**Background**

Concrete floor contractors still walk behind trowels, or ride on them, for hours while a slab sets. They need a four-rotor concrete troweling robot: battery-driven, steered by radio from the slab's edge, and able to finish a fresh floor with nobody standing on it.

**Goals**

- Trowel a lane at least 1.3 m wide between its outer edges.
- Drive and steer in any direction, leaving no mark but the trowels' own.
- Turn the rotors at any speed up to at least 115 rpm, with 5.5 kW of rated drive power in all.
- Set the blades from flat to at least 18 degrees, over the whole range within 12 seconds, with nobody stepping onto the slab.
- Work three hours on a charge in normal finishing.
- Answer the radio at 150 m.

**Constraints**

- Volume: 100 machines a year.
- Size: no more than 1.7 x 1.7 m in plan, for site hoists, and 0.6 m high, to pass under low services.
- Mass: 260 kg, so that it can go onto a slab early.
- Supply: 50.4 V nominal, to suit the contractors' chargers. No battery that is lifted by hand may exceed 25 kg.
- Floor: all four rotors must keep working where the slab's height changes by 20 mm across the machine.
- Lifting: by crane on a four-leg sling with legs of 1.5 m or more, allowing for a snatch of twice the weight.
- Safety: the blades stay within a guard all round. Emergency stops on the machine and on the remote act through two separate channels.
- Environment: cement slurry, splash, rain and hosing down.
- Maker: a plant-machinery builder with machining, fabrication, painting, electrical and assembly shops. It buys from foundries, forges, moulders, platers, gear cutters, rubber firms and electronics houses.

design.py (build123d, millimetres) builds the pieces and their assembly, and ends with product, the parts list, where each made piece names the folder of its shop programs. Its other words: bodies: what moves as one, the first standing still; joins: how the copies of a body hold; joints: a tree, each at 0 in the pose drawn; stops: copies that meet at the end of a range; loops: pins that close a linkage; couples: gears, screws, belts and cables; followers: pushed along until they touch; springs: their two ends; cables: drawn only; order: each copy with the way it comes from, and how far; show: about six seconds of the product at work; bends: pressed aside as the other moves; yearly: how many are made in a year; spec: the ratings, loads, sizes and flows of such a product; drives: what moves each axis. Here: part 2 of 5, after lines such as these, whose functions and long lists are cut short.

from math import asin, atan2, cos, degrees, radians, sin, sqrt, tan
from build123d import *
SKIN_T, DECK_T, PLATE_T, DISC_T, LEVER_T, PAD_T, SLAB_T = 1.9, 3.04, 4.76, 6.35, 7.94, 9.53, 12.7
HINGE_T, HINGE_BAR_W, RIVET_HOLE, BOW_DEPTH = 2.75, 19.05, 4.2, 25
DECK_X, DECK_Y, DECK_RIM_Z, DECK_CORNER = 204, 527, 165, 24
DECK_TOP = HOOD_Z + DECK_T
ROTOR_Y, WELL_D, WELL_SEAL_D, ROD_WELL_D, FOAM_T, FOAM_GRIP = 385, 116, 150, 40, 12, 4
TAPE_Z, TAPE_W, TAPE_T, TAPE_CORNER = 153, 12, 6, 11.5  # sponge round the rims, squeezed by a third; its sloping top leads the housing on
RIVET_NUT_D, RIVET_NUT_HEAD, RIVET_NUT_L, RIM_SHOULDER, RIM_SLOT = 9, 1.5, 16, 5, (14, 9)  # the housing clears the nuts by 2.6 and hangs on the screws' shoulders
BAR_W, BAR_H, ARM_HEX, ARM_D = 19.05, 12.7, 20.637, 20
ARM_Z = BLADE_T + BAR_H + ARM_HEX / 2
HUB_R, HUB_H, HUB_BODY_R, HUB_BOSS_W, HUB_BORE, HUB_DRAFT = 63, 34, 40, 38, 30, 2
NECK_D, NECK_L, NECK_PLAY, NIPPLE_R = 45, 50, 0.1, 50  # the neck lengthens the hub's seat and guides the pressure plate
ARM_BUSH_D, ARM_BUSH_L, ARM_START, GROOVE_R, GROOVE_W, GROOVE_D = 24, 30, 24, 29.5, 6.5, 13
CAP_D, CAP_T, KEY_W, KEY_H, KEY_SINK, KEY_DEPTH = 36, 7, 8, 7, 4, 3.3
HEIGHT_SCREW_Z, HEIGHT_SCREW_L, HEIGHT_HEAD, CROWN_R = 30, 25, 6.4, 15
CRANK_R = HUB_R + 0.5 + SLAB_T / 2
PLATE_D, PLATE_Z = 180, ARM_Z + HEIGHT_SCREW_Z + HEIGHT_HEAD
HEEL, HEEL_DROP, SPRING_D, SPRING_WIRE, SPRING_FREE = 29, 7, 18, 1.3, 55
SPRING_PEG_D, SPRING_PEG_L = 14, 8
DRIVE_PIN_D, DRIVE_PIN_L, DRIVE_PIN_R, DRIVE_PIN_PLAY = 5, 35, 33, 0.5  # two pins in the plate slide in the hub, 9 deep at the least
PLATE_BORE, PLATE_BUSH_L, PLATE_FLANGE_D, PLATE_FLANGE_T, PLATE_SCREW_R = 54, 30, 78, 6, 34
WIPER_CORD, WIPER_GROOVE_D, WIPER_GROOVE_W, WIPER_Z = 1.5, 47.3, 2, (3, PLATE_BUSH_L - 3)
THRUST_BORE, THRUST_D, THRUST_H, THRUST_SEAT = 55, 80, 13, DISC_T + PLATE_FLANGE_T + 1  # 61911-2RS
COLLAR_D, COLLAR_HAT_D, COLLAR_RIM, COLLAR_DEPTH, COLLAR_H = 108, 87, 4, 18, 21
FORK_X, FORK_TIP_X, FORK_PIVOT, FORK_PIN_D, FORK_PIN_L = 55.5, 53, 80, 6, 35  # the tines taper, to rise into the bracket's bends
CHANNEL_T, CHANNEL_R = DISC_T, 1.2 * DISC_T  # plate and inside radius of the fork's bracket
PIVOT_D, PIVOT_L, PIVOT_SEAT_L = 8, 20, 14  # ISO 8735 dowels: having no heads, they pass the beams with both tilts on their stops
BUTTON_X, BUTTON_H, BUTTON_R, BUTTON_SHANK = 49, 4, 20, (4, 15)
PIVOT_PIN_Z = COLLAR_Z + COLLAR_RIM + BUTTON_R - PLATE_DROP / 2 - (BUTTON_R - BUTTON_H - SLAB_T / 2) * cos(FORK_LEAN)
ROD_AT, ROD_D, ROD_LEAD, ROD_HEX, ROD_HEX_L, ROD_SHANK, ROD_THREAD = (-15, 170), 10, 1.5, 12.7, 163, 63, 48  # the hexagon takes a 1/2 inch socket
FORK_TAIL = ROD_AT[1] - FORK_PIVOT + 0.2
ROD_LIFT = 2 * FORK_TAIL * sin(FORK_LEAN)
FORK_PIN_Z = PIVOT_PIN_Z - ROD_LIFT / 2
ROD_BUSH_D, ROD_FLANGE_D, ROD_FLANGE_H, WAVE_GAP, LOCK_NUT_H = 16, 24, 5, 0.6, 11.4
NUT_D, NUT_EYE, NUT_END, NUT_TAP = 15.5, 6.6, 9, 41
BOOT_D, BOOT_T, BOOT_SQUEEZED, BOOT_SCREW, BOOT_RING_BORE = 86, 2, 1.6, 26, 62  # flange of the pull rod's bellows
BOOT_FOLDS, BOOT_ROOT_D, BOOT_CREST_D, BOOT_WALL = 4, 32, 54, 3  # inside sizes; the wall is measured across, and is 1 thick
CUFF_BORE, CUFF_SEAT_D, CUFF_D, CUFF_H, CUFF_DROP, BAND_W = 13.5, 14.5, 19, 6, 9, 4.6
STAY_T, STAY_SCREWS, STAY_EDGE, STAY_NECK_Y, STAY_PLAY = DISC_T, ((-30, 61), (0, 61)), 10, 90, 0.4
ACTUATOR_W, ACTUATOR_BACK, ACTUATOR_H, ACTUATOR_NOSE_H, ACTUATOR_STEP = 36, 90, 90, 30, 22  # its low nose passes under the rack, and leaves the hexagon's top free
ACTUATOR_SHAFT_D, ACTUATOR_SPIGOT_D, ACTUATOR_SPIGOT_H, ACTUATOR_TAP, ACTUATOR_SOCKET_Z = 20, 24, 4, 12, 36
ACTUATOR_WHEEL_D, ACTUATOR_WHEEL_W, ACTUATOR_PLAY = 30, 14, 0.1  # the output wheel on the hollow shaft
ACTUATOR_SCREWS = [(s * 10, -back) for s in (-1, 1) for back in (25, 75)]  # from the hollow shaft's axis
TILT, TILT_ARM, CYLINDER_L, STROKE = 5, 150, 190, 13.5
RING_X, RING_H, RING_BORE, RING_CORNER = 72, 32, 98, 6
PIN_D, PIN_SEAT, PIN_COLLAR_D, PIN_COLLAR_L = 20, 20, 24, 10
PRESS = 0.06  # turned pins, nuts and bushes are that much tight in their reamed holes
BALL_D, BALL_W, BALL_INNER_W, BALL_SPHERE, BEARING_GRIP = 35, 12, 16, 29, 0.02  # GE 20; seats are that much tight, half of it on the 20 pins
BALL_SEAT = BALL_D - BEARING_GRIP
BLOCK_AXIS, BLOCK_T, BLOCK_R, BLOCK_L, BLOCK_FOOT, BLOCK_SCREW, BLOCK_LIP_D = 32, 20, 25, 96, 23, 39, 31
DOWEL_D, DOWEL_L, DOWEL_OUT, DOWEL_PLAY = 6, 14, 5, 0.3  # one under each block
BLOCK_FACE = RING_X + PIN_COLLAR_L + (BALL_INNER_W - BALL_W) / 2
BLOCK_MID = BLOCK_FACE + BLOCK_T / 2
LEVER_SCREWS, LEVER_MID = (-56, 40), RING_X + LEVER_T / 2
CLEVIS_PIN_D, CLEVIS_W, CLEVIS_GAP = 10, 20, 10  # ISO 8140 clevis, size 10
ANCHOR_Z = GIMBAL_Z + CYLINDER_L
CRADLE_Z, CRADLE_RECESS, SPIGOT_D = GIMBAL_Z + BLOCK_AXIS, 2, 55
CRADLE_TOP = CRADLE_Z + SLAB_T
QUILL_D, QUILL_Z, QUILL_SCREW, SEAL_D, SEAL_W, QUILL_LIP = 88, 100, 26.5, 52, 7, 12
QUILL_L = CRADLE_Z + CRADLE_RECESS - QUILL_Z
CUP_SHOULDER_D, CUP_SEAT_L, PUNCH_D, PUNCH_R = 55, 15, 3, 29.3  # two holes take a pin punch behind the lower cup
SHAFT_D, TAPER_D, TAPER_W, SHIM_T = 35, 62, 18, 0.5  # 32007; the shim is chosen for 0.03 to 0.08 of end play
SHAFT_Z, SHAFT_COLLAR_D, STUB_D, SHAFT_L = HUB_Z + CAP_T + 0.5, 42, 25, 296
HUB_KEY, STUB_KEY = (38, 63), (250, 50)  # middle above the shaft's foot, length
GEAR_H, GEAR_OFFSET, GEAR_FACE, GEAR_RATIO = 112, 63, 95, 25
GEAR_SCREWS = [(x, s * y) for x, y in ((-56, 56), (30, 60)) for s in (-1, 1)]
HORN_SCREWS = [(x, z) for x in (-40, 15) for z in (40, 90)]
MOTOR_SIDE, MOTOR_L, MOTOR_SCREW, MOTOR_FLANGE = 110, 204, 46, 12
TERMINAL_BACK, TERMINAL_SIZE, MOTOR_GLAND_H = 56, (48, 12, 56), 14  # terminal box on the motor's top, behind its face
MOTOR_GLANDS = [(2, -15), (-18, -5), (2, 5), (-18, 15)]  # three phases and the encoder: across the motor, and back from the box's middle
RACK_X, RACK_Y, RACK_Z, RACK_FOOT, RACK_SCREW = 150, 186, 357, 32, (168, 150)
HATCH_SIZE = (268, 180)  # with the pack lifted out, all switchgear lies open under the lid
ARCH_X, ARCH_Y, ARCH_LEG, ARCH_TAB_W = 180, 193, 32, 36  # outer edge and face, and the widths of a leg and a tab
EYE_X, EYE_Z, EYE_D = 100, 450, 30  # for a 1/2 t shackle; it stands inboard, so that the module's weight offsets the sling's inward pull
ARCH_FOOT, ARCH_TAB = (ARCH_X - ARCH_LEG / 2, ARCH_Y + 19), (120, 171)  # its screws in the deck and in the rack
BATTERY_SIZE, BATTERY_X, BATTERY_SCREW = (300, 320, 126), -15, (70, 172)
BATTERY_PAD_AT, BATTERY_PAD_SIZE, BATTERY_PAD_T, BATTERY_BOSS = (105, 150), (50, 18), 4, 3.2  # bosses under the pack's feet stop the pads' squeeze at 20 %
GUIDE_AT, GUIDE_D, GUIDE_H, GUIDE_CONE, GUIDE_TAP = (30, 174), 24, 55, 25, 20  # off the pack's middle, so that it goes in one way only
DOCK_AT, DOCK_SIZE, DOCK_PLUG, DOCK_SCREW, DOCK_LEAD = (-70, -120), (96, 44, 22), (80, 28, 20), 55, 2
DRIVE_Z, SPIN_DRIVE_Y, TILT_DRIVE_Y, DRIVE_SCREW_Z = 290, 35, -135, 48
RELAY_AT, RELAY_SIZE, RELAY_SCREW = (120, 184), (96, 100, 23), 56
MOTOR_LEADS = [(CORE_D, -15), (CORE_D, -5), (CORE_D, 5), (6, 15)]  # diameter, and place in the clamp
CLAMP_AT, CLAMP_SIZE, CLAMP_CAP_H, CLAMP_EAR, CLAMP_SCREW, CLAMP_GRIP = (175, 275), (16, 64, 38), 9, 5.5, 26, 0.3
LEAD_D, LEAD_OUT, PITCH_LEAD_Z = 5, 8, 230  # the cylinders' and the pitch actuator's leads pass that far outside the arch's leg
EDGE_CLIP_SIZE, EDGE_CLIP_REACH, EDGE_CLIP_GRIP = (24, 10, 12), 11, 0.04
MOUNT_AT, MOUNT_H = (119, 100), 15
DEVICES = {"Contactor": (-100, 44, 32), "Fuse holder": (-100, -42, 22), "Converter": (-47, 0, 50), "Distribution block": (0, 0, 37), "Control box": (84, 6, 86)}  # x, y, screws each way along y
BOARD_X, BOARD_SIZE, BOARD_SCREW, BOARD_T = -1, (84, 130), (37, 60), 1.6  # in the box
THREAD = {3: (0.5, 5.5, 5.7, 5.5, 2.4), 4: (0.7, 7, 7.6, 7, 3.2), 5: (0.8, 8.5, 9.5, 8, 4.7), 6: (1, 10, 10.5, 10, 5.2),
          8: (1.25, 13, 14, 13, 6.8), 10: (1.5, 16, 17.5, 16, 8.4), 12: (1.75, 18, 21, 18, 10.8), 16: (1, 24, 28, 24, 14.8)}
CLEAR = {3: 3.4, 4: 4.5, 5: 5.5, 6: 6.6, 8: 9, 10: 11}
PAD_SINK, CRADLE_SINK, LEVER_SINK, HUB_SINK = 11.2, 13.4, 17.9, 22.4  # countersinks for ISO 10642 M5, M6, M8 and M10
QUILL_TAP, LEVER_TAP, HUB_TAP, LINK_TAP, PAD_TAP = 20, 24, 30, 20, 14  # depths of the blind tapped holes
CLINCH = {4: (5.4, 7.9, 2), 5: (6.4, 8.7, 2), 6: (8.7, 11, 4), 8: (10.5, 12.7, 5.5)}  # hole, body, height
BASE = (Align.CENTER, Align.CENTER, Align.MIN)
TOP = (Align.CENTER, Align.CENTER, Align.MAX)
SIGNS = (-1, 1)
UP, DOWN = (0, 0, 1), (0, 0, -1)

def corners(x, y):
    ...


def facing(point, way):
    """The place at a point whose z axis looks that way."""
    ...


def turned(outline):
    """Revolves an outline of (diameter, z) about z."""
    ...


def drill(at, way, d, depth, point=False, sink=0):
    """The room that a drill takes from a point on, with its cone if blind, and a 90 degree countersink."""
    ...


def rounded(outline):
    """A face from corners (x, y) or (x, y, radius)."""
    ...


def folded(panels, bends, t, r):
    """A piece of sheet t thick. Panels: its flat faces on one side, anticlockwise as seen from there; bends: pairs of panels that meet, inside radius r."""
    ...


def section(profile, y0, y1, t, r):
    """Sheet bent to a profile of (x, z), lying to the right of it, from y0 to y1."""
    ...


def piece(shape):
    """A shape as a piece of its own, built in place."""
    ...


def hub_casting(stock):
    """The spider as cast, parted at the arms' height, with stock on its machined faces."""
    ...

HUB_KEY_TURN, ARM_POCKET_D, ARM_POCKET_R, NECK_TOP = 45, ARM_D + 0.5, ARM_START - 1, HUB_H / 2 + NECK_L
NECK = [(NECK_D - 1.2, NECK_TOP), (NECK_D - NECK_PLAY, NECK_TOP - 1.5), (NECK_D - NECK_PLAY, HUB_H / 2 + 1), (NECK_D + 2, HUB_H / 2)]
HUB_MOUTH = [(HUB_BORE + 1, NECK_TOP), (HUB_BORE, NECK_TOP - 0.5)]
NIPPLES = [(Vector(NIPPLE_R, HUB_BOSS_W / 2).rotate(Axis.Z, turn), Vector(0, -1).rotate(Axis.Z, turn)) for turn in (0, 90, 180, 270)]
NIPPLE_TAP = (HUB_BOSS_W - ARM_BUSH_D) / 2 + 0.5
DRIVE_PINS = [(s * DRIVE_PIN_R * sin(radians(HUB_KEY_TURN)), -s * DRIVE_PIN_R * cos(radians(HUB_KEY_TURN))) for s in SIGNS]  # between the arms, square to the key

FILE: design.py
def make_hub():
    """Four-arm spider; its neck carries the seat and key on up the shaft"""
    top, seat = HUB_H / 2, HUB_R - ARM_BUSH_L
    arm_bore = turned([(0, ARM_POCKET_R), (ARM_POCKET_D, ARM_POCKET_R), (ARM_POCKET_D, seat), (ARM_BUSH_D, seat), (ARM_BUSH_D, HUB_R - 0.5), (ARM_BUSH_D + 1, HUB_R), (0, HUB_R)])
    with BuildPart() as hub:
        add(hub_casting(0))
        Box(2 * HUB_R, 2 * HUB_R, HUB_H, mode=Mode.INTERSECT)
        add(turned([(0, NECK_TOP), *NECK, (0, top)]))
        add(turned([(0, -top), (CAP_D + 1, -top), (CAP_D + 1, CAP_T - top), (HUB_BORE, CAP_T - top), *HUB_MOUTH[::-1], (0, NECK_TOP)]), mode=Mode.SUBTRACT)
        with Locations(Rot(0, 0, HUB_KEY_TURN)):
            Box(HUB_BORE / 2 + KEY_DEPTH, KEY_W, 2 * NECK_TOP, align=(Align.MIN, Align.CENTER, Align.CENTER), mode=Mode.SUBTRACT)
        with PolarLocations(0, 4):
            add(Rot(0, 90, 0) * arm_bore, mode=Mode.SUBTRACT)
        with PolarLocations(GROOVE_R, 4):
            Cylinder(3, top, align=BASE, mode=Mode.SUBTRACT)
        add([drill(at, way, 6, NIPPLE_TAP) for at, way in NIPPLES], mode=Mode.SUBTRACT)
        add([drill((*p, -top), UP, DRIVE_PIN_D + DRIVE_PIN_PLAY, HUB_H) for p in DRIVE_PINS], mode=Mode.SUBTRACT)
    return hub.part


HUB_CAP = [(HUB_SINK, 0), (CAP_D - 1, 0), (CAP_D, 0.5), (CAP_D, CAP_T), (CLEAR[10], CAP_T), (CLEAR[10], (HUB_SINK - CLEAR[10]) / 2)]


def make_hub_cap():
    """Draws the hub against the shaft's shoulder"""
    return turned(HUB_CAP)


# ================================================================ Blade pitch

def quartered(x, y):
    """A point, and the same at each of the other three arms."""
    return [(x, y), (-y, x), (-x, -y), (y, -x)]


PLATE_SCREWS = quartered(PLATE_SCREW_R, 0)
SPRING_PEGS = {hand: quartered(CRANK_R, hand * HEEL) for hand in SIGNS}
PLATES = {1: "Pressure plate", -1: "Mirrored pressure plate"}


def make_pressure_plate():
    """Two pins turn it with the hub, so that its pegs stay over the levers' tangs."""
    with BuildPart() as plate:
        Cylinder(PLATE_D / 2, DISC_T, align=BASE)
        Cylinder(PLATE_BORE / 2, DISC_T, align=BASE, mode=Mode.SUBTRACT)
        add([drill((*p, 0), UP, CLEAR[5], DISC_T, sink=PAD_SINK) for p in PLATE_SCREWS], mode=Mode.SUBTRACT)
        add([drill((*p, DISC_T), DOWN, CLEAR[5], DISC_T, sink=PAD_SINK) for p in SPRING_PEGS[1]], mode=Mode.SUBTRACT)
        add([drill((*p, 0), UP, DRIVE_PIN_D, DISC_T) for p in DRIVE_PINS], mode=Mode.SUBTRACT)
    return plate.part


def make_mirrored_pressure_plate():
    return piece(mirror(make_pressure_plate(), Plane.XZ.rotated((0, 0, HUB_KEY_TURN))))


SPRING_PEG = [(SPRING_PEG_D - 4, SPRING_PEG_L), (SPRING_PEG_D, SPRING_PEG_L - 4), (SPRING_PEG_D, 0)]


def make_spring_peg():
    """Screwed under the plate, it holds a return spring's top; its cone finds the spring and lets it lean."""
    return turned([(5, SPRING_PEG_L), *SPRING_PEG, (5, 0)])


PLATE_BUSH_OUT = [(PLATE_BORE - 1.4, 0), (PLATE_BORE - 0.4, 0.5), (PLATE_BORE - 0.4, DISC_T), (PLATE_FLANGE_D, DISC_T), (PLATE_FLANGE_D, THRUST_SEAT - 1), (THRUST_BORE + 6, THRUST_SEAT - 1),
                  (THRUST_BORE + 6, THRUST_SEAT), (THRUST_BORE + BEARING_GRIP, THRUST_SEAT), (THRUST_BORE + BEARING_GRIP, THRUST_SEAT + THRUST_H), (THRUST_BORE - 1, PLATE_BUSH_L)]
PLATE_BUSH_IN = [(NECK_D + 1, PLATE_BUSH_L), (NECK_D, PLATE_BUSH_L - 0.5), (NECK_D, 0.5), (NECK_D + 1, 0)]


def make_plate_bush():
    """Screwed to the plate by its flange, it slides on the hub's neck; an O-ring at each end keeps its grease in and slurry out."""
    with BuildPart() as guide:
        add(turned(PLATE_BUSH_OUT + PLATE_BUSH_IN))
        with Locations(*[(0, 0, z) for z in WIPER_Z]):
            Cylinder(WIPER_GROOVE_D / 2, WIPER_GROOVE_W, mode=Mode.SUBTRACT)
        add([drill((*p, DISC_T), UP, 5, PLATE_FLANGE_T) for p in PLATE_SCREWS], mode=Mode.SUBTRACT)
    return guide.part


COLLAR_OUT = [(COLLAR_D - 1, 0), (COLLAR_D, 0.5), (COLLAR_D, COLLAR_RIM), (COLLAR_HAT_D, COLLAR_RIM), (COLLAR_HAT_D, COLLAR_H - 1), (COLLAR_HAT_D - 2, COLLAR_H)]
COLLAR_IN = [(THRUST_BORE + 1, COLLAR_H), (THRUST_BORE + 1, COLLAR_DEPTH + 1), (THRUST_D - 6, COLLAR_DEPTH + 1), (THRUST_D - 6, COLLAR_DEPTH), (THRUST_D - BEARING_GRIP, COLLAR_DEPTH),
             (THRUST_D - BEARING_GRIP, 1), (THRUST_D + 1, 0)]


def make_thrust_collar():
    """Its lip and skirt shield both seals of the bearing."""
    return turned(COLLAR_OUT + COLLAR_IN)


TAIL_W = FORK_PIN_L + 2
FORK_PIN_AT = (ROD_AT[0] - TAIL_W / 2, FORK_PIVOT + FORK_TAIL, SLAB_T / 2)


def make_pitch_fork():
    """A button in each tine presses the collar; the pitch nut is pinned in its tail."""
    x, gap, (rx, ry), w, slot = FORK_X, COLLAR_HAT_D / 2 + 1.5, ROD_AT, TAIL_W / 2, NUT_D / 2 + 0.75
    side = [(gap - 22, COLLAR_D / 2 + 3, 20), (gap, 38, 20), (gap, -7, 2), (FORK_TIP_X, -7, 2), (x, 38, 20), (x, FORK_PIVOT + 12, 10)]
    tail = [(w, ry - 22, 20), (w, ry + 9, 3), (slot, ry + 9, 1), (slot, ry - 12, 6)]
    with BuildPart() as fork:
        with BuildSketch():
            add(rounded(side + [(rx + a, b, r) for a, b, r in tail] + [(rx - a, b, r) for a, b, r in tail[::-1]] + [(-a, b, r) for a, b, r in side[::-1]]))
            with Locations((-4, FORK_PIVOT + 20)):
                Circle(22, mode=Mode.SUBTRACT)
        extrude(amount=SLAB_T)
        add([drill((s * x, FORK_PIVOT, SLAB_T / 2), (-s, 0, 0), PIVOT_D - BEARING_GRIP, PIVOT_SEAT_L, True, PIVOT_D + 1) for s in SIGNS], mode=Mode.SUBTRACT)
        add([drill((s * BUTTON_X, 0, 0), UP, BUTTON_SHANK[0], SLAB_T) for s in SIGNS], mode=Mode.SUBTRACT)
        add(drill(FORK_PIN_AT, (1, 0, 0), FORK_PIN_D, TAIL_W), mode=Mode.SUBTRACT)
    return fork.part


CHEEK_X, PIVOT_HOLE, SHOULDER_L = FORK_X + 0.6 + CHANNEL_T, 8.2, 6


def make_fork_bracket():
    """Channel under the bearing housing, bedded in sealant over the punch holes; web and cheeks reach on to carry the fork."""
    x, y, end, drop = CHEEK_X, QUILL_D / 2, FORK_PIVOT + 11, PIVOT_PIN_Z - QUILL_Z
    web = [(-x, -y, 0), (x, -y, 0), (x, end, 0), (-x, end, 0)]
    cheek = [(-y, 0), (-y, drop - 6.5), (FORK_PIVOT - 12, drop - 6.5), (FORK_PIVOT - 6, drop - 10), (end, drop - 10), (end, 0)]
    with BuildPart() as bracket:
        add(folded([web, *[[(s * x, *p) for p in cheek][::s] for s in SIGNS]], [(0, 1), (0, 2)], CHANNEL_T, CHANNEL_R))
        Hole(21, CHANNEL_T)
        add([drill((*p, -CHANNEL_T), UP, CLEAR[6], CHANNEL_T, sink=CRADLE_SINK) for p in corners(QUILL_SCREW, QUILL_SCREW)], mode=Mode.SUBTRACT)
        add(drill((-x, FORK_PIVOT, drop), (1, 0, 0), PIVOT_HOLE, 2 * x), mode=Mode.SUBTRACT)
    return bracket.part


PITCH_BUSH = [(ROD_BUSH_D - 0.6, 0), (ROD_BUSH_D + PRESS, 1), (ROD_BUSH_D + PRESS, SLAB_T), (ROD_FLANGE_D, SLAB_T), (ROD_FLANGE_D, SLAB_T + ROD_FLANGE_H)]
PITCH_BUSH_BORE = ROD_D + 0.3


def make_pitch_bush():
    """The pitch screw's hexagon stands on its flange."""
    return turned([(PITCH_BUSH_BORE, 0), *PITCH_BUSH, (PITCH_BUSH_BORE, SLAB_T + ROD_FLANGE_H)])


PITCH_SCREW = [(ROD_D - 2, -ROD_SHANK), (ROD_D, 1 - ROD_SHANK), (ROD_D, 0)]
PITCH_SCREW_TIP = [(ROD_HEX - 3, ROD_HEX_L), (ROD_HEX + 3, ROD_HEX_L - 3)]


def make_pitch_screw():
    """Hexagon bar with a threaded end. The pitch actuator turns it; its top stands in the lid's opening and takes the crank."""
    with BuildPart() as screw:
        with BuildSketch():
            RegularPolygon(ROD_HEX / 2, 6, major_radius=False)
        extrude(amount=ROD_HEX_L)
        add(turned([(0, ROD_HEX_L), *PITCH_SCREW_TIP, (ROD_HEX + 3, 0), (0, 0)]), mode=Mode.INTERSECT)
        add(turned([(0, -ROD_SHANK), *PITCH_SCREW, (0, 0)]))
    return screw.part


NUT_TOP = CRADLE_Z - WAVE_GAP - LOCK_NUT_H - ROD_LIFT - FORK_PIN_Z
PITCH_NUT = [(NUT_D - 1.5, NUT_TOP), (NUT_D, NUT_TOP - 2), (NUT_D, -NUT_END)]


def make_pitch_nut():
    """Pull rod with a groove for its boot, whose dry side its blind thread opens on; its eye is at the origin."""
    with BuildPart() as nut:
        add(turned([(0, NUT_TOP), *PITCH_NUT, (0, -NUT_END)]))
        add(Pos(0, 0, NUT_TOP - CUFF_DROP) * bush(CUFF_SEAT_D, CUFF_D, CUFF_H), mode=Mode.SUBTRACT)
        add(drill((0, 0, NUT_TOP), DOWN, ROD_D, NUT_TAP, "tap"), mode=Mode.SUBTRACT)
        add(drill((-NUT_D, 0, 0), (1, 0, 0), NUT_EYE, 2 * NUT_D), mode=Mode.SUBTRACT)
    return nut.part


def make_pitch_stay():
    """Reaches from the gearbox's top; it carries the pitch actuator by its spigot and four screws, and takes its torque."""
    (rx, ry), ((x0, y), _), w = ROD_AT, STAY_SCREWS, ACTUATOR_W / 2
    root = rx - x0 + STAY_EDGE
    half = [(root, y - STAY_EDGE, 4), (root, y + STAY_EDGE, 10), (w, STAY_NECK_Y, 20), (w, ry + w, w - 1)]
    with BuildPart() as stay:
        with BuildSketch():
            add(rounded([(rx + a, b, r) for a, b, r in half] + [(rx - a, b, r) for a, b, r in half[::-1]]))
            with Locations(ROD_AT):
                Circle((ACTUATOR_SPIGOT_D + STAY_PLAY) / 2, mode=Mode.SUBTRACT)
            with Locations(*STAY_SCREWS, *[(rx + a, ry + b) for a, b in ACTUATOR_SCREWS]):
                Circle(CLEAR[5] / 2, mode=Mode.SUBTRACT)
        extrude(amount=STAY_T)
    return stay.part


# ================================================================ Gimbal and spindle

LEVER_TAPS = [(Vector(x, -RING_X).rotate(Axis.Z, turn), Vector(0, 1).rotate(Axis.Z, turn)) for turn in (0, -90) for x in LEVER_SCREWS]
PIN_HOLE_L = RING_X - RING_BORE / 2 + 3
RING_PINS = [(Vector(RING_X, 0).rotate(Axis.Z, turn), Vector(-1, 0).rotate(Axis.Z, turn)) for turn in (0, 90, 180, 270)]


def make_gimbal_ring():
    with BuildPart() as ring:
        with BuildSketch():
            RectangleRounded(2 * RING_X, 2 * RING_X, RING_CORNER)
            Circle(RING_BORE / 2, mode=Mode.SUBTRACT)
        extrude(amount=RING_H / 2, both=True)
        add([drill(at, way, PIN_D, PIN_HOLE_L, sink=PIN_D + 1) for at, way in RING_PINS], mode=Mode.SUBTRACT)
        add([drill(at, way, 8, LEVER_TAP, "tap") for at, way in LEVER_TAPS], mode=Mode.SUBTRACT)
    return ring.part


PIN_END = PIN_COLLAR_L + BALL_INNER_W + 1
GIMBAL_PIN = [(PIN_D - 0.6, -PIN_SEAT), (PIN_D + PRESS, 1 - PIN_SEAT), (PIN_D + PRESS, 0), (PIN_COLLAR_D, 0), (PIN_COLLAR_D, PIN_COLLAR_L),
              (PIN_D + BEARING_GRIP / 2, PIN_COLLAR_L), (PIN_D + BEARING_GRIP / 2, PIN_END - 0.8), (PIN_D - 1.6, PIN_END)]


def make_gimbal_pin():
    return turned([(0, -PIN_SEAT), *GIMBAL_PIN, (0, PIN_END)])


def make_bearing_block():
    """Seat of a GE 20, with a lip behind its outer ring; the foot is toward -y."""
    foot, toe = -BLOCK_AXIS, BLOCK_FOOT - BLOCK_AXIS
    with BuildPart() as block:
        with BuildSketch() as outline:
            Circle(BLOCK_R)
            with Locations((0, (foot + toe) / 2)):
                Rectangle(BLOCK_L, BLOCK_FOOT)
            fillet(outline.vertices().filter_by(lambda v: abs(v.Y - toe) < 0.01 and abs(v.X) < BLOCK_R), 5)
        extrude(amount=BLOCK_T)
        add(turned([(0, 0), (BALL_D + 1, 0), (BALL_SEAT, 0.5), (BALL_SEAT, BALL_W), (BLOCK_LIP_D, BALL_W), (BLOCK_LIP_D, BLOCK_T), (0, BLOCK_T)]), mode=Mode.SUBTRACT)
        add([drill((s * BLOCK_SCREW, foot, BLOCK_T / 2), (0, 1, 0), CLEAR[8], BLOCK_FOOT + 1) for s in SIGNS], mode=Mode.SUBTRACT)
        add(drill((0, foot, BLOCK_T / 2), (0, 1, 0), DOWEL_D + DOWEL_PLAY, DOWEL_OUT + 2, True, DOWEL_D + 2), mode=Mode.SUBTRACT)
    return block.part


def make_tilt_lever():
    """Located by the pin's collar; countersunk on its outer face."""
    tip = -TILT_ARM
    half = [(tip - 11, 11, 10.5), (-100, 15, 40), (-50, 22, 40), (10, 22, 40), (LEVER_SCREWS[1] + 18, 16, 8)]
    with BuildPart() as lever:
        with BuildSketch():
            add(rounded([(x, -y, r) for x, y, r in half] + half[::-1]))
            Circle(PIN_COLLAR_D / 2 + 0.15, mode=Mode.SUBTRACT)
            with Locations((tip, 0)):
                Circle(CLEVIS_PIN_D / 2, mode=Mode.SUBTRACT)
        extrude(amount=LEVER_T)
        add([drill((x, 0, LEVER_T), DOWN, CLEAR[8], LEVER_T, sink=LEVER_SINK) for x in LEVER_SCREWS], mode=Mode.SUBTRACT)
    return lever.part


HORN_PIN = (-TILT_ARM, ANCHOR_Z - CRADLE_TOP)


def make_cylinder_horn():
    """Anchor of the side tilt cylinder, on the gearbox's back."""
    x, z = HORN_PIN
    with BuildPart() as horn:
        with BuildSketch():
            add(rounded([(x - 12, z - 12, 11), (x + 32, z - 12, 10), (-54, 62, 20), (-54, 26, 10), (29, 26, 10), (29, 104, 10), (x + 40, z + 12, 40), (x - 12, z + 12, 11)]))
            with Locations(HORN_PIN):
                Circle(CLEVIS_PIN_D / 2, mode=Mode.SUBTRACT)
            with Locations(*HORN_SCREWS):
                Circle(CLEAR[8] / 2, mode=Mode.SUBTRACT)
            with Locations((-12.5, 66)):
                Circle(17, mode=Mode.SUBTRACT)
        extrude(amount=LEVER_T)
    return horn.part


CLIP_Z, CLEVIS_SHANK_D = CLEVIS_W + 0.3, CLEVIS_PIN_D - 0.04
CLEVIS_PIN = [(13, -3), (14, -2.5), (14, 0), (CLEVIS_SHANK_D, 0), (CLEVIS_SHANK_D, CLIP_Z), (8, CLIP_Z), (8, CLIP_Z + 1.1), (CLEVIS_SHANK_D, CLIP_Z + 1.1), (CLEVIS_SHANK_D, CLIP_Z + 3), (CLEVIS_SHANK_D - 1, CLIP_Z + 3.5)]


def make_clevis_pin():
    return turned([(0, -3), *CLEVIS_PIN, (0, CLEVIS_PIN[-1][1])])


RECESS_D = QUILL_D + 0.06
CRADLE_TAPS = GEAR_SCREWS + corners(BLOCK_SCREW, BLOCK_MID)
CRADLE_DOWELS = [(0, s * BLOCK_MID) for s in SIGNS]


def make_cradle_plate():
    """Carries the bearing housing below, the gearbox above, and the pitch screw on its tail."""
    x, y, w, (rx, ry) = RING_X, BLOCK_FACE + BLOCK_T, BLOCK_L / 2 + 2, ROD_AT
    with BuildPart() as cradle:
        with BuildSketch():
            add(rounded([(-w, -y, 4), (w, -y, 4), (x, -x, 8), (x, x, 8), (w, y + 2, 6), (rx + 21, ry - 20, 20), (rx + 21, ry + 21, 18), (rx - 21, ry + 21, 18), (-w, y, 20), (-x, x, 8), (-x, -x, 8)]))
            Circle(SPIGOT_D / 2, mode=Mode.SUBTRACT)
            with Locations(ROD_AT):
                Circle(ROD_BUSH_D / 2, mode=Mode.SUBTRACT)
            with Locations(*CRADLE_DOWELS):
                Circle(DOWEL_D / 2, mode=Mode.SUBTRACT)
            with Locations(*CRADLE_TAPS):
                Circle(4, mode=Mode.SUBTRACT)
        extrude(amount=SLAB_T)
        Cylinder(RECESS_D / 2, CRADLE_RECESS, align=BASE, mode=Mode.SUBTRACT)
        add([drill((*p, SLAB_T), DOWN, CLEAR[6], SLAB_T, sink=CRADLE_SINK) for p in corners(QUILL_SCREW, QUILL_SCREW)], mode=Mode.SUBTRACT)
    return cradle.part


QUILL_OUT = [(QUILL_D - 2, 0), (QUILL_D, 1), (QUILL_D, QUILL_L - 0.5), (QUILL_D - 1, QUILL_L)]
QUILL_IN = [(TAPER_D + 1, QUILL_L), (TAPER_D + BEARING_GRIP, QUILL_L - 0.5), (TAPER_D + BEARING_GRIP, QUILL_LIP + CUP_SEAT_L + 1), (TAPER_D - BEARING_GRIP, QUILL_LIP + CUP_SEAT_L),
            (TAPER_D - BEARING_GRIP, QUILL_LIP), (CUP_SHOULDER_D, QUILL_LIP), (CUP_SHOULDER_D, QUILL_LIP - 3), (SEAL_D, QUILL_LIP - 3), (SEAL_D, 1), (SEAL_D + 1, 0)]
QUILL_TAPS = [((*p, z), way) for p in corners(QUILL_SCREW, QUILL_SCREW) for z, way in ((0, UP), (QUILL_L, DOWN))]

def make_bearing_housing():
    """The lower 32007 cup slides down to a short press seat; the upper one is a sliding fit under shim and cradle plate."""
    with BuildPart() as housing:
        add(turned(QUILL_OUT + QUILL_IN))
        add([drill(at, way, 6, QUILL_TAP, "tap") for at, way in QUILL_TAPS], mode=Mode.SUBTRACT)
        add([drill((s * PUNCH_R, 0, 0), UP, PUNCH_D, QUILL_LIP) for s in SIGNS], mode=Mode.SUBTRACT)
    return housing.part


# Shoulders along the shaft, from its foot
HUB_SEAT_L = ARM_Z + NECK_TOP - SHAFT_Z
LOWER_SEAT = QUILL_Z + QUILL_LIP - SHAFT_Z
UPPER_SEAT = QUILL_Z + QUILL_L - SHIM_T - TAPER_W - SHAFT_Z
STUB_Z = UPPER_SEAT + TAPER_W + 2
SHAFT = [(HUB_BORE - 1.6, 0), (HUB_BORE - 0.02, 0.8), (HUB_BORE - 0.02, HUB_SEAT_L), (SHAFT_D - 1, HUB_SEAT_L), (SHAFT_D - 0.12, 1 + HUB_SEAT_L), (SHAFT_D - 0.12, LOWER_SEAT - 1),
         (SHAFT_D + BEARING_GRIP, LOWER_SEAT), (SHAFT_D + BEARING_GRIP, LOWER_SEAT + TAPER_W), (SHAFT_COLLAR_D, LOWER_SEAT + TAPER_W), (SHAFT_COLLAR_D, UPPER_SEAT), (SHAFT_D + BEARING_GRIP, UPPER_SEAT),
         (SHAFT_D + BEARING_GRIP, STUB_Z - 1), (SHAFT_D - 2, STUB_Z), (STUB_D - 0.02, STUB_Z), (STUB_D - 0.02, SHAFT_L - 1), (STUB_D - 2, SHAFT_L)]
KEYWAYS = [(HUB_BORE / 2 - KEY_SINK, *HUB_KEY), (STUB_D / 2 - KEY_SINK, *STUB_KEY)]  # floor, middle, length


def make_rotor_shaft():
    with BuildPart() as shaft:
        add(turned([(0, 0), *SHAFT, (0, SHAFT_L)]))
        for floor, middle, length in KEYWAYS:
            with BuildSketch(Plane.YZ.offset(floor)), Locations((0, middle)):
                SlotOverall(length, KEY_W, rotation=90)
            extrude(amount=KEY_H, mode=Mode.SUBTRACT)
        add(drill((0, 0, 0), UP, 10, HUB_TAP, "tap"), mode=Mode.SUBTRACT)
    return shaft.part


def make_well_seal():
    """Closed-cell foam on the deck, drawn unsqueezed: it grips by as much as a leaning rotor shifts, and keeps slurry out."""
    with BuildPart() as collar:
        with BuildSketch():
            Circle(WELL_SEAL_D / 2)
            Circle(QUILL_D / 2 - FOAM_GRIP, mode=Mode.SUBTRACT)
        extrude(amount=FOAM_T)
    return collar.part


CUFF_Z = FORK_PIN_Z + NUT_TOP - CUFF_DROP - DECK_TOP


def make_rod_seal():
    """Bellows from the deck to the pull rod. Tilt and pitch work its folds between 17 and 67 long; they close at 10 and hold 113 of wall.
    Flange and cuff are drawn unsqueezed, and the folds with sharp turns"""
    flanks = 2 * BOOT_FOLDS + 1
    folds = [((BOOT_CREST_D, BOOT_ROOT_D)[k % 2], BOOT_T + (CUFF_Z - BOOT_T) * k / flanks) for k in range(flanks)]
    cuff = [(CUFF_D, CUFF_Z), (CUFF_BORE, CUFF_Z), (CUFF_BORE, CUFF_Z + CUFF_H), (CUFF_D, CUFF_Z + CUFF_H), (CUFF_D, CUFF_Z + 1.2)]
    with BuildPart() as boot:
        add(turned([(BOOT_CREST_D, 0), *folds, *cuff, *[(d + 2 * BOOT_WALL, z) for d, z in folds[::-1]], (BOOT_D, BOOT_T), (BOOT_D, 0)]))
        with Locations(*corners(BOOT_SCREW, BOOT_SCREW)):
            Hole(CLEAR[4] / 2)
    return boot.part


def make_boot_ring():
    """Squeezes the bellows' flange on the deck by a fifth."""
    with BuildPart() as ring:
        with BuildSketch():
            Circle(BOOT_D / 2)
            Circle(BOOT_RING_BORE / 2, mode=Mode.SUBTRACT)
            with Locations(*corners(BOOT_SCREW, BOOT_SCREW)):
                Circle(CLEAR[4] / 2, mode=Mode.SUBTRACT)
        extrude(amount=DECK_T)
    return ring.part


# ================================================================ Battery rack and electronics plate

DRIVE_SCREWS = [(y, DRIVE_Z + s * DRIVE_SCREW_Z) for y in (SPIN_DRIVE_Y, TILT_DRIVE_Y) for s in SIGNS]
RELAY_SCREWS = [(RELAY_AT[0] + s * RELAY_SCREW, RELAY_AT[1]) for s in SIGNS]
CLAMP_SCREWS = [(CLAMP_AT[0], CLAMP_AT[1] + s * CLAMP_SCREW) for s in SIGNS]
GUIDES = [(BATTERY_X + GUIDE_AT[0], s * GUIDE_AT[1]) for s in SIGNS]
BATTERY_SCREWS = [(BATTERY_X + x, y) for x, y in corners(*BATTERY_SCREW)]
DOCK_SCREWS = [(DOCK_AT[0] + s * DOCK_SCREW, DOCK_AT[1]) for s in SIGNS]


def make_battery_rack():
    """Hat section over the motors' tails, with a service hatch under the pack; the drives shed their heat into its legs."""
    x, toe = RACK_X, RACK_X + RACK_FOOT
    foot = DECK_TOP + DECK_T
    with BuildPart() as rack:
        add(section([(-toe, foot), (-x, foot), (-x, RACK_Z), (x, RACK_Z), (x, foot), (toe, foot)], -RACK_Y, RACK_Y, DECK_T, 4))
        with Locations(*[(*p, foot) for p in corners(*RACK_SCREW)]):
            Hole(CLEAR[6] / 2, DECK_T)
        with BuildSketch(Plane.XY.offset(RACK_Z)):
            RectangleRounded(*HATCH_SIZE, 8)
            with Locations(*BATTERY_SCREWS, *corners(*ARCH_TAB)):
                Circle(CLINCH[6][0] / 2)
            with Locations(*GUIDES):
                Circle(CLEAR[6] / 2)
            with Locations(DOCK_AT):
                RectangleRounded(DOCK_PLUG[0] + 8, DOCK_PLUG[1] + 8, 4)
            with Locations(*DOCK_SCREWS):
                Circle(CLEAR[4] / 2)
        extrude(amount=-DECK_T, mode=Mode.SUBTRACT)
        for s in SIGNS:
            with BuildSketch(Plane((-s * x, 0, 0), x_dir=(0, s, 0), z_dir=(s, 0, 0))):
                with Locations(*DRIVE_SCREWS, *RELAY_SCREWS, *CLAMP_SCREWS):
                    Circle(CLINCH[4][0] / 2)
                with Locations((-37, 188)):
                    RectangleRounded(176, 76, 12)
            extrude(amount=DECK_T, mode=Mode.SUBTRACT)
    return rack.part


def make_lifting_arch():
    """Steel gable at each end of the rack: it braces the rack against sway, and its eye, under the lid, takes a sling."""
    x, y, inner, knee, foot = ARCH_X, ARCH_Y, ARCH_X - ARCH_LEG, RACK_Z + 2 * PLATE_T, DECK_TOP + 2 * PLATE_T
    a, b, crest = ARCH_TAB[0] - ARCH_TAB_W / 2, ARCH_TAB[0] + ARCH_TAB_W / 2, EYE_Z + EYE_D + 3
    half = [(x, knee + 34, 20), (x, foot), (inner, foot), (inner, knee + 5, 4.5), (b, knee + 5, 4.5), (b, knee), (a, knee), (a, knee + 14, 10)]
    peak = [(EYE_X - 50, EYE_Z - 4, 30), (EYE_X - 22, crest, 20), (EYE_X + 24, crest, 20)]
    with BuildPart() as gable:
        with BuildSketch(Plane.XZ.offset(-y)):
            add(rounded(peak + half + [(EYE_X - 50, knee + 40, 30)] + [(-p[0], *p[1:]) for p in half[::-1]]))
            with Locations((EYE_X, EYE_Z)):
                Circle(EYE_D / 2, mode=Mode.SUBTRACT)
        extrude(amount=PLATE_T, dir=(0, -1, 0))
        for (at, reach), w, z, way, d in ((ARCH_FOOT, ARCH_LEG, foot, 1, 8), (ARCH_TAB, ARCH_TAB_W, knee, -1, 6)):
            axis_y = y - PLATE_T / 2 + way * 1.5 * PLATE_T
            with BuildSketch(Plane.XY.offset(z)), Locations(*[(s * at, y - PLATE_T / 2) for s in SIGNS]):
                Rectangle(w, PLATE_T)
            revolve(axis=Axis((0, axis_y, z), (way, 0, 0)), revolution_arc=90)
            toe = reach + way * 1.4 * d
            with Locations(*[(s * at, (axis_y + toe) / 2, z - PLATE_T) for s in SIGNS]):
                Box(w, abs(toe - axis_y), PLATE_T, align=TOP)
            add([drill((s * at, reach, z - PLATE_T), DOWN, CLEAR[d], PLATE_T) for s in SIGNS], mode=Mode.SUBTRACT)
    return gable.part


def make_mirrored_lifting_arch():
    return piece(mirror(make_lifting_arch(), Plane.YZ))


def lead_clamp(keep):
    """Split block that grips a motor's four leads where their slack loop ends; the bores have flared mouths."""
    w, length, h = CLAMP_SIZE
    with BuildPart() as clamp:
        Box(w, length, h + CLAMP_EAR, align=BASE)
        Box(w, 2 * CLAMP_SCREW - 10, h + CLAMP_CAP_H, align=BASE)
        with BuildSketch(Plane.YZ), Locations((0, h / 2 - 2)):
            RectangleRounded(2 * CLAMP_SCREW - 14, h - 14, 4)
        extrude(amount=w, both=True, mode=Mode.SUBTRACT)
        for d, at in MOTOR_LEADS:
            mouth = [(0, w / 2), (d + 1.2, w / 2), (d - CLAMP_GRIP, w / 2 - 3)]
            add(facing((0, at, h), (1, 0, 0)) * turned(mouth + [(a, -z) for a, z in mouth[::-1]]), mode=Mode.SUBTRACT)
        with GridLocations(0, 2 * CLAMP_SCREW, 1, 2):
            Hole(CLEAR[4] / 2)
        split(bisect_by=Plane.XY.offset(h), keep=keep)
    return clamp.part


def make_lead_clamp():
    return lead_clamp(Keep.BOTTOM)


def make_lead_clamp_cap():
    return lead_clamp(Keep.TOP)


GUIDE = [(6, GUIDE_H), (GUIDE_D, GUIDE_H - GUIDE_CONE), (GUIDE_D, 0)]


def make_battery_guide():
    """Its cone catches a notch in the pack's foot from 9 aside, and has it in line before the plug is reached."""
    with BuildPart() as guide:
        add(turned([(0, GUIDE_H), *GUIDE, (0, 0)]))
        add(drill((0, 0, 0), UP, 6, GUIDE_TAP, "tap"), mode=Mode.SUBTRACT)
    return guide.part


def make_battery_pad():
    """Drawn unsqueezed."""
    with BuildPart() as pad:
        with BuildSketch():
            RectangleRounded(*BATTERY_PAD_SIZE, 4)
        extrude(amount=BATTERY_PAD_T)
    return pad.part


DEVICE_SCREWS = [(x, y + s * reach) for x, y, reach in DEVICES.values() for s in SIGNS]
BOARD_SCREWS = [(BOARD_X + x, y) for x, y in corners(*BOARD_SCREW)]


def make_electronics_plate():
    with BuildPart() as plate:
        with BuildSketch():
            RectangleRounded(2 * MOUNT_AT[0] + 44, 2 * MOUNT_AT[1] + 24, 8)
            for spots, d in ((corners(*MOUNT_AT), CLEAR[6]), (DEVICE_SCREWS, 4)):
                with Locations(*spots):
                    Circle(d / 2, mode=Mode.SUBTRACT)
        extrude(amount=PLATE_T)
    return plate.part


def make_control_board():
    with BuildPart() as board:
        with BuildSketch():
            RectangleRounded(*BOARD_SIZE, 3)
            with Locations(*corners(*BOARD_SCREW)):
                Circle(1.6, mode=Mode.SUBTRACT)
        extrude(amount=BOARD_T)
    return board.part


# ================================================================ Standard parts

def socket(across, z, depth):
    """The hexagon socket of a screw whose top is at z."""
    with BuildPart() as room:
        with BuildSketch(Plane.XY.offset(z)):
            RegularPolygon(across / 2, 6, major_radius=False)
        extrude(amount=-depth)
    return room.part


def make_screw(standard, d, length):
    _, cap, dome, flats, _ = THREAD[d]
    key = {3: 2.5, 4: 3, 5: 4, 6: 5, 8: 6, 10: 8, 12: 10}[d]
    tip = [(0, -length), (d - 1, -length), (d, 0.5 - length)]
    with BuildPart() as screw:
        if standard == "ISO4762":
            add(turned([*tip, (d, 0), (cap, 0), (cap, 0.9 * d), (cap - 0.2 * d, d), (0, d)]))
            add(socket(key, d, 0.55 * d), mode=Mode.SUBTRACT)
        elif standard == "ISO7380":
            with BuildSketch(Plane.XZ):
                with BuildLine():
                    Polyline((0.36 * d, 0.55 * d), (0, 0.55 * d), *[(a / 2, z) for a, z in tip], (d / 2, 0), (dome / 2, 0), (dome / 2, 0.08 * d))
                    RadiusArc((dome / 2, 0.08 * d), (0.36 * d, 0.55 * d), -0.95 * d)
                make_face()
            revolve(axis=Axis.Z)
            add(socket(0.6 * d, 0.55 * d, 0.33 * d), mode=Mode.SUBTRACT)
        elif standard == "ISO10642":
            add(turned([*tip, (d, -0.62 * d), (2.24 * d, 0), (0, 0)]))
            add(socket(0.62 * d, 0, 0.44 * d), mode=Mode.SUBTRACT)
        elif standard == "ISO4017":
            add(turned([*tip, (d, 0), (0, 0)]))
            add(socket(flats, 0.66 * d, 0.66 * d))
        else:
            add(turned([*tip, (d, 0), (0, 0)]))
            if standard == "ISO4026":
                add(socket(d / 2, 0, d / 2), mode=Mode.SUBTRACT)
    return screw.part


def make_nut(standard, d):
    flats, height = THREAD[d][3], d / 2 if standard == "ISO4035" else THREAD[d][4]
    with BuildPart() as nut:
        add(socket(flats, height, height))
        if standard == "ISO10511":
            top = height + max(0.3 * d, 1.8)
            add(turned([(d, height), (0.94 * flats, height), (0.8 * flats, top), (d, top)]))
        Cylinder(d / 2, height, align=BASE, mode=Mode.SUBTRACT)
    return nut.part


def bush(bore, d, length):
    return turned([(bore, 0), (d, 0), (d, length), (bore, length)])


def make_clinch_nut(d):
    hole, body, height = CLINCH[d]
    return turned([(d, -0.9), (hole, -0.9), (hole, 0), (body, 0), (body, height), (d, height)])


def make_rivet(bar):
    grip = HINGE_T + SKIN_T + bar
    return turned([(0, -grip - 2.4), (4, -grip - 1.8), (7, -grip), (4, -grip), (4, 0), (7, 0), (4, 1.8), (0, 2.4)])


def crown(d, radius, top, foot):
    """A round head from z = foot, domed to that radius with its tip at z = top."""
    rim = top - radius + sqrt(radius ** 2 - d ** 2 / 4)
    with BuildPart() as head:
        with BuildSketch(Plane.XZ):
            with BuildLine():
                Polyline((0, top), (0, foot), (d / 2, foot), (d / 2, rim))
                RadiusArc((d / 2, rim), (0, top), -radius)
            make_face()
        revolve(axis=Axis.Z)
    return head.part


def make_height_screw():
    """A spanner sets it from the side while the plate bears on its crown."""
    with BuildPart() as screw:
        add(make_screw("ROD", 8, HEIGHT_SCREW_L))
        add(socket(THREAD[8][3], 4.8, 4.8))
        add(crown(12, CROWN_R, HEIGHT_HEAD, 4))
    return screw.part


def make_fork_button():
    """Its shank stands through the tine, and meets the bracket when the blades lie flat."""
    d, length = BUTTON_SHANK
    with BuildPart() as button:
        add(crown(9, BUTTON_R, BUTTON_H, 0))
        add(turned([(0, -length), (d - 1.4, -length), (d + BEARING_GRIP, 1 - length), (d + BEARING_GRIP, 0), (0, 0)]))
    return button.part


def make_dowel(d, length):
    return turned([(0, 0), (0.8 * d, 0), (d, 0.1 * d), (d, length - 0.1 * d), (0.8 * d, length), (0, length)])


def make_fork_pivot():
    """Its tapped end looks out, and takes a puller."""
    with BuildPart() as pin:
        add(make_dowel(PIVOT_D, PIVOT_L))
        add(drill((0, 0, PIVOT_L), DOWN, 5, 8), mode=Mode.SUBTRACT)
    return pin.part


def make_spring_pin(d, length):
    """As closed by its hole; the slit is left out"""
    return turned([(0.6 * d, 0), (0.8 * d, 0), (d + PRESS, 0.2 * d), (d + PRESS, length - 0.2 * d), (0.8 * d, length), (0.6 * d, length)])


def make_grease_nipple():
    with BuildPart() as nipple:
        add(turned([(2, -5.5), (6, -5.5), (6, 3), (4.5, 4), (4.5, 6), (6.5, 7.5), (6.5, 8.5), (4.5, 10), (2, 10)]))
        add(socket(7, 3, 3))
    return nipple.part


def make_arm_bush():
    with BuildPart() as sleeve:
        add(bush(ARM_D, ARM_BUSH_D + 0.05, ARM_BUSH_L))
        add(drill((0, 0, ARM_BUSH_L + NIPPLE_R - HUB_R), (0, 1, 0), 4, ARM_BUSH_D), mode=Mode.SUBTRACT)
    return sleeve.part


def make_wiper():
    with BuildPart() as ring:
        Torus((NECK_D + WIPER_CORD) / 2 - 0.2, WIPER_CORD / 2)
    return ring.part


def make_gimbal_bearing_inner():
    with BuildPart() as ring, Locations((0, 0, BALL_W / 2)):
        Sphere(BALL_SPHERE / 2)
        Box(BALL_D, BALL_D, BALL_INNER_W, mode=Mode.INTERSECT)
        Cylinder(PIN_D / 2, BALL_INNER_W, mode=Mode.SUBTRACT)
    return ring.part


def make_gimbal_bearing_outer():
    with BuildPart() as ring, Locations((0, 0, BALL_W / 2)):
        Cylinder(BALL_D / 2, BALL_W)
        Sphere(BALL_SPHERE / 2 + 0.05, mode=Mode.SUBTRACT)
    return ring.part


def make_rivet_nut():
    """M6 with a flat head and a closed end, as set; the fold behind the sheet is left out"""
    return turned([(6, RIVET_NUT_HEAD), (13, RIVET_NUT_HEAD), (13, 0), (RIVET_NUT_D, 0), (RIVET_NUT_D, -RIVET_NUT_L), (0, -RIVET_NUT_L), (0, 1 - RIVET_NUT_L), (6, 1 - RIVET_NUT_L)])


def make_rim_seal():
    """Sponge profile as it lies round the deck, drawn unsqueezed"""
    def outline(out):
        x, y, c = DECK_X + out, DECK_Y + out, TAPE_CORNER + out * (2 - sqrt(2))
        return (x, c - y), (x, y - c), (x - c, y), (c - x, y), (-x, y - c), (-x, c - y), (c - x, -y), (x - c, -y)

    with BuildPart() as tape:
        for z, out in ((0, TAPE_T), (TAPE_W / 2, TAPE_T), (TAPE_W, 1)):
            with BuildSketch(Plane.XY.offset(z)):
                Polygon(*outline(out), align=None)
        loft(ruled=True)
        with BuildSketch():
            Polygon(*outline(0), align=None)
        extrude(amount=TAPE_W, mode=Mode.SUBTRACT)
    return tape.part


def make_rim_screw():
    with BuildPart() as screw:
        add(turned([(0, -14), (6, -14), (6, 0), (8, 0), (8, RIM_SHOULDER), (16, RIM_SHOULDER), (16, RIM_SHOULDER + 2), (13, RIM_SHOULDER + 3), (0, RIM_SHOULDER + 3)]))
        add(socket(4, RIM_SHOULDER + 3, 3), mode=Mode.SUBTRACT)
    return screw.part


def make_e_clip():
    with BuildPart() as clip:
        add(bush(8, 16, 1))
        Box(8, 6.5, 3, align=(Align.MIN, Align.CENTER, Align.CENTER), mode=Mode.SUBTRACT)
    return clip.part


def make_key(length):
    with BuildPart() as key:
        with BuildSketch(Plane.YZ):
            SlotOverall(length, KEY_W, rotation=90)
        extrude(amount=KEY_H)
    return key.part


def make_shoulder_screw():
    with BuildPart() as screw:
        add(turned([(0, -9.5), (6, -9.5), (6, 0), (7.98, 0), (7.98, SHOULDER_L), (13, SHOULDER_L), (13, SHOULDER_L + 5.5), (0, SHOULDER_L + 5.5)]))
        add(socket(4, SHOULDER_L + 5.5, 3), mode=Mode.SUBTRACT)
    return screw.part


def make_taper_cone():
    """Inner ring and rollers of a 32007; its large end is at the top."""
    return turned([(SHAFT_D, 0.5), (44, 0.5), (53.9, 1.5), (57.9, 14), (57.9, 16), (48, TAPER_W), (SHAFT_D, TAPER_W)])


def make_taper_cup():
    return turned([(53.5, 0), (TAPER_D, 0), (TAPER_D, 14), (58, 14), (54, 1.5), (53.5, 1.2)])


def make_shaft_seal():
    return turned([(38, 0), (SEAL_D, 0), (SEAL_D, SEAL_W), (48, SEAL_W), (48, 2), (42, 2), (39, 6), (SHAFT_D - 0.4, 5)])


def make_slot_nut():
    with BuildPart() as nut:
        with BuildSketch(Plane.YZ):
            Polygon((-7.7, 0), (-7.7, -2.1), (-5.5, -4.5), (5.5, -4.5), (7.7, -2.1), (7.7, 0), align=None)
        extrude(amount=10, both=True)
        Hole(2.5)
    return nut.part


# ================================================================ Bought units

def make_gearbox_case():
    """Size 63 hollow-shaft gearbox, its fixing holes drilled to order"""
    side = Plane((GEAR_OFFSET, 0, GEAR_H / 2), x_dir=(1, 0, 0), z_dir=(0, 1, 0))
    with BuildPart() as case:
        with BuildSketch():
            RectangleRounded(2 * RING_X, 2 * RING_X, 12)
        extrude(amount=GEAR_H)
        with Locations(*[(-RING_X, 0, z) for z in range(20, 100, 12)]):
            Box(8, 84, 6, mode=Mode.SUBTRACT)
        Cylinder(SPIGOT_D / 2 - 0.01, 4, align=TOP)
        with Locations((0, 0, GEAR_H)):
            Cylinder(45, 4, align=BASE)
        with BuildSketch(side.offset(2 - RING_X)):
            Circle(42)
        extrude(amount=GEAR_FACE + RING_X - 16)
        with BuildSketch(side.offset(GEAR_FACE)):
            RectangleRounded(MOTOR_SIDE, MOTOR_SIDE, 8)
        extrude(amount=-14)
        add(turned([(0, -4), (40.1, -4), (40.1, 38), (98, 38), (98, 74), (40.1, 74), (40.1, GEAR_H + 4), (0, GEAR_H + 4)]), mode=Mode.SUBTRACT)
        add(side.location * turned([(0, -52), (28.1, -52), (28.1, GEAR_FACE - 24.1), (44.1, GEAR_FACE - 24.1), (44.1, GEAR_FACE - 9.9), (28.1, GEAR_FACE - 9.9),
                                    (28.1, GEAR_FACE - 5), (95, GEAR_FACE - 5), (95, GEAR_FACE), (0, GEAR_FACE)]), mode=Mode.SUBTRACT)
        with Locations(*[(*p, GEAR_H) for p in GEAR_SCREWS]):
            CounterBoreHole(CLEAR[8] / 2, 7.5, 3)
        add([side.location * drill((*p, GEAR_FACE), DOWN, 8, 14) for p in corners(MOTOR_SCREW, MOTOR_SCREW)], mode=Mode.SUBTRACT)
        add([drill((x, -RING_X, z), (0, 1, 0), 8, 16) for x, z in HORN_SCREWS], mode=Mode.SUBTRACT)
        add([drill((*p, GEAR_H), DOWN, 5, 12) for p in STAY_SCREWS], mode=Mode.SUBTRACT)
    return case.part


def make_gearbox_output():
    with BuildPart() as wheel:
        add(turned([(STUB_D, 0), (40, 0), (40, 38.2), (60, 38.2), (96, 42), (96, 70), (60, 73.8), (40, 73.8), (40, GEAR_H), (STUB_D, GEAR_H)]))
        Box(STUB_D / 2 + KEY_DEPTH, KEY_W, GEAR_H, align=(Align.MIN, Align.CENTER, Align.MIN), mode=Mode.SUBTRACT)
    return wheel.part


def make_gearbox_input():
    """Pinion shaft, bored for the motor; z = 0 at the motor's face."""
    with BuildPart() as pinion:
        add(turned([(19, 6), (28, 6), (28, 10), (44, 10), (44, 24), (28, 24), (28, GEAR_FACE + 51.8), (0, GEAR_FACE + 51.8), (0, 42), (19, 42)]))
        Box(12.3, 6, 42, align=(Align.MIN, Align.CENTER, Align.MIN), mode=Mode.SUBTRACT)
    return pinion.part


def make_motor_case():
    """110 frame servo: spigot 95, holes on 130; encoder at its tail, and a terminal box whose glands grip the leads"""
    with BuildPart() as motor:
        with BuildSketch():
            RectangleRounded(MOTOR_SIDE, MOTOR_SIDE, 8)
            with Locations(*corners(MOTOR_SCREW, MOTOR_SCREW)):
                Circle(CLEAR[8] / 2, mode=Mode.SUBTRACT)
        extrude(amount=-MOTOR_FLANGE)
        with BuildSketch(Plane.XY.offset(-MOTOR_FLANGE)):
            Rectangle(MOTOR_SIDE, MOTOR_SIDE)
            with Locations(*corners(MOTOR_SIDE / 2, MOTOR_SIDE / 2)):
                RectangleRounded(38, 38, 9, mode=Mode.SUBTRACT)
        extrude(amount=MOTOR_FLANGE + 30 - MOTOR_L)
        with Locations((0, 0, -MOTOR_L)):
            Cylinder(48, 30, align=BASE)
        Cylinder(47.49, 4, align=BASE)
        with Locations((sum(x for x, _ in MOTOR_GLANDS) / 4, (MOTOR_SIDE + TERMINAL_SIZE[1]) / 2, -TERMINAL_BACK)):
            Box(*TERMINAL_SIZE)
        add([drill((x, MOTOR_SIDE / 2 + TERMINAL_SIZE[1], -TERMINAL_BACK - back), (0, 1, 0), 16, MOTOR_GLAND_H) for x, back in MOTOR_GLANDS])
        add(turned([(0, -150), (20.1, -150), (20.1, -135), (61, -135), (61, -25), (20.1, -25), (20.1, 4), (0, 4)]), mode=Mode.SUBTRACT)
    return motor.part


def make_motor_rotor():
    with BuildPart() as rotor:
        add(turned([(0, -149), (20, -149), (20, -134.8), (60, -134.8), (60, -25.2), (20, -25.2), (20, 5), (19, 5), (19, 40), (0, 40)]))
        with Locations((0, 0, 10)):
            Box(12, 6, 28, align=(Align.MIN, Align.CENTER, Align.MIN))
    return rotor.part


def clevis(reach):
    """A fork about a pin along y, with its root reach above the pin."""
    with BuildPart() as fork:
        with BuildSketch(Plane.XZ):
            Circle(CLEVIS_W / 2)
            Rectangle(CLEVIS_W, reach + 8, align=(Align.CENTER, Align.MIN))
            Circle(CLEVIS_PIN_D / 2, mode=Mode.SUBTRACT)
        extrude(amount=CLEVIS_W / 2, both=True)
        Box(30, CLEVIS_GAP, 2 * reach, mode=Mode.SUBTRACT)
    return fork.part


PISTON_Z, TILT_MOTOR_Y, TILT_PLUG = -95, 50, (0, 80, -135)


def make_cylinder_body():
    """Ball-screw cylinder with its servo and brake folded back beside it; the rear pin is at the origin"""
    with BuildPart() as body:
        add(Rot(180, 0, 0) * clevis(18))
        with BuildSketch(Plane.XY.offset(-22)), Locations((0, TILT_MOTOR_Y / 2)):
            RectangleRounded(44, TILT_MOTOR_Y + 44, 8)
        extrude(amount=-26)
        with BuildSketch(Plane.XY.offset(-48)):
            RectangleRounded(42, 42, 7)
        extrude(amount=-87)
        with BuildSketch(Plane.XY.offset(-48)), Locations((0, TILT_MOTOR_Y)):
            RectangleRounded(40, 40, 4)
        extrude(amount=-102)
        add(drill(TILT_PLUG, (0, -1, 0), 14, 12))
        add(turned([(0, -135), (16.05, -135), (16.05, PISTON_Z - 10 - STROKE), (28.05, PISTON_Z - 10 - STROKE), (28.05, PISTON_Z + 10 + STROKE), (0, PISTON_Z + 10 + STROKE)]), mode=Mode.SUBTRACT)
    return body.part


def make_cylinder_rod():
    with BuildPart() as rod:
        add(turned([(0, 24 - CYLINDER_L), (16, 24 - CYLINDER_L), (16, PISTON_Z - 10), (28, PISTON_Z - 10), (28, PISTON_Z + 10), (0, PISTON_Z + 10)]))
        add(Pos(0, 0, -CYLINDER_L) * clevis(20))
    return rod.part


ACTUATOR_SOCKET = (0, -ACTUATOR_BACK, ACTUATOR_SOCKET_Z)


def make_pitch_actuator_case():
    """Positioning gearmotor: flat spur gearing, with motor and driver upright behind the hollow shaft, and an M12 socket in its back"""
    r, spigot, foot = ACTUATOR_W / 2, ACTUATOR_SPIGOT_D, -ACTUATOR_SPIGOT_H
    with BuildPart() as case:
        with BuildSketch():
            Circle(r)
            Rectangle(ACTUATOR_W, 2 * ACTUATOR_STEP, align=(Align.CENTER, Align.MAX))
        extrude(amount=ACTUATOR_NOSE_H)
        with BuildSketch(), Locations((0, -ACTUATOR_STEP)):
            RectangleRounded(ACTUATOR_W, ACTUATOR_BACK - ACTUATOR_STEP, 4, align=(Align.CENTER, Align.MAX))
        extrude(amount=ACTUATOR_H)
        add(turned([(0, foot), (spigot - 2, foot), (spigot, foot + 1), (spigot, 0), (0, 0)]))
        with Locations((0, 0, ACTUATOR_NOSE_H)):
            Hole((ACTUATOR_SHAFT_D + ACTUATOR_PLAY) / 2)
        with Locations((0, 0, ACTUATOR_NOSE_H / 2)):
            Cylinder((ACTUATOR_WHEEL_D + ACTUATOR_PLAY) / 2, ACTUATOR_WHEEL_W + ACTUATOR_PLAY, mode=Mode.SUBTRACT)
        add([drill((*p, 0), UP, 5, ACTUATOR_TAP) for p in ACTUATOR_SCREWS] + [drill(ACTUATOR_SOCKET, (0, 1, 0), 12, 10)], mode=Mode.SUBTRACT)
    return case.part


def make_pitch_actuator_shaft():
    """Its hexagon bore slides on the pitch screw, so that it passes torque and no thrust"""
    length = ACTUATOR_NOSE_H + ACTUATOR_SPIGOT_H
    with BuildPart() as shaft:
        with Locations((0, 0, ACTUATOR_NOSE_H)):
            Cylinder(ACTUATOR_SHAFT_D / 2, length, align=TOP)
        with Locations((0, 0, ACTUATOR_NOSE_H / 2)):
            Cylinder(ACTUATOR_WHEEL_D / 2, ACTUATOR_WHEEL_W)
        add(socket(ROD_HEX + 0.2, ACTUATOR_NOSE_H, length), mode=Mode.SUBTRACT)
        add(drill((0, 0, -ACTUATOR_SPIGOT_H), UP, ROD_HEX, length, sink=ROD_HEX + 4), mode=Mode.SUBTRACT)
    return shaft.part


def make_edge_clip():
    """Pushed onto a plate's edge at x = 0, it grips a lead that crosses the edge. Its barbed steel jaws and its tie are drawn plain"""
    length, w, h = EDGE_CLIP_SIZE
    mouth, jaw = -EDGE_CLIP_REACH, (PLATE_T - EDGE_CLIP_GRIP) / 2
    half = [(mouth, jaw + 1), (mouth + 2, jaw), (0, jaw)]
    with BuildPart() as clip:
        with BuildSketch():
            with Locations((mouth + length / 2, 0)):
                RectangleRounded(length, w, 1)
            Polygon(*[(x, -y) for x, y in half], *half[::-1], align=None, mode=Mode.SUBTRACT)
        extrude(amount=h / 2, both=True)
        add(drill((LEAD_OUT, -w / 2, 0), (0, 1, 0), LEAD_D, w), mode=Mode.SUBTRACT)
    return clip.part
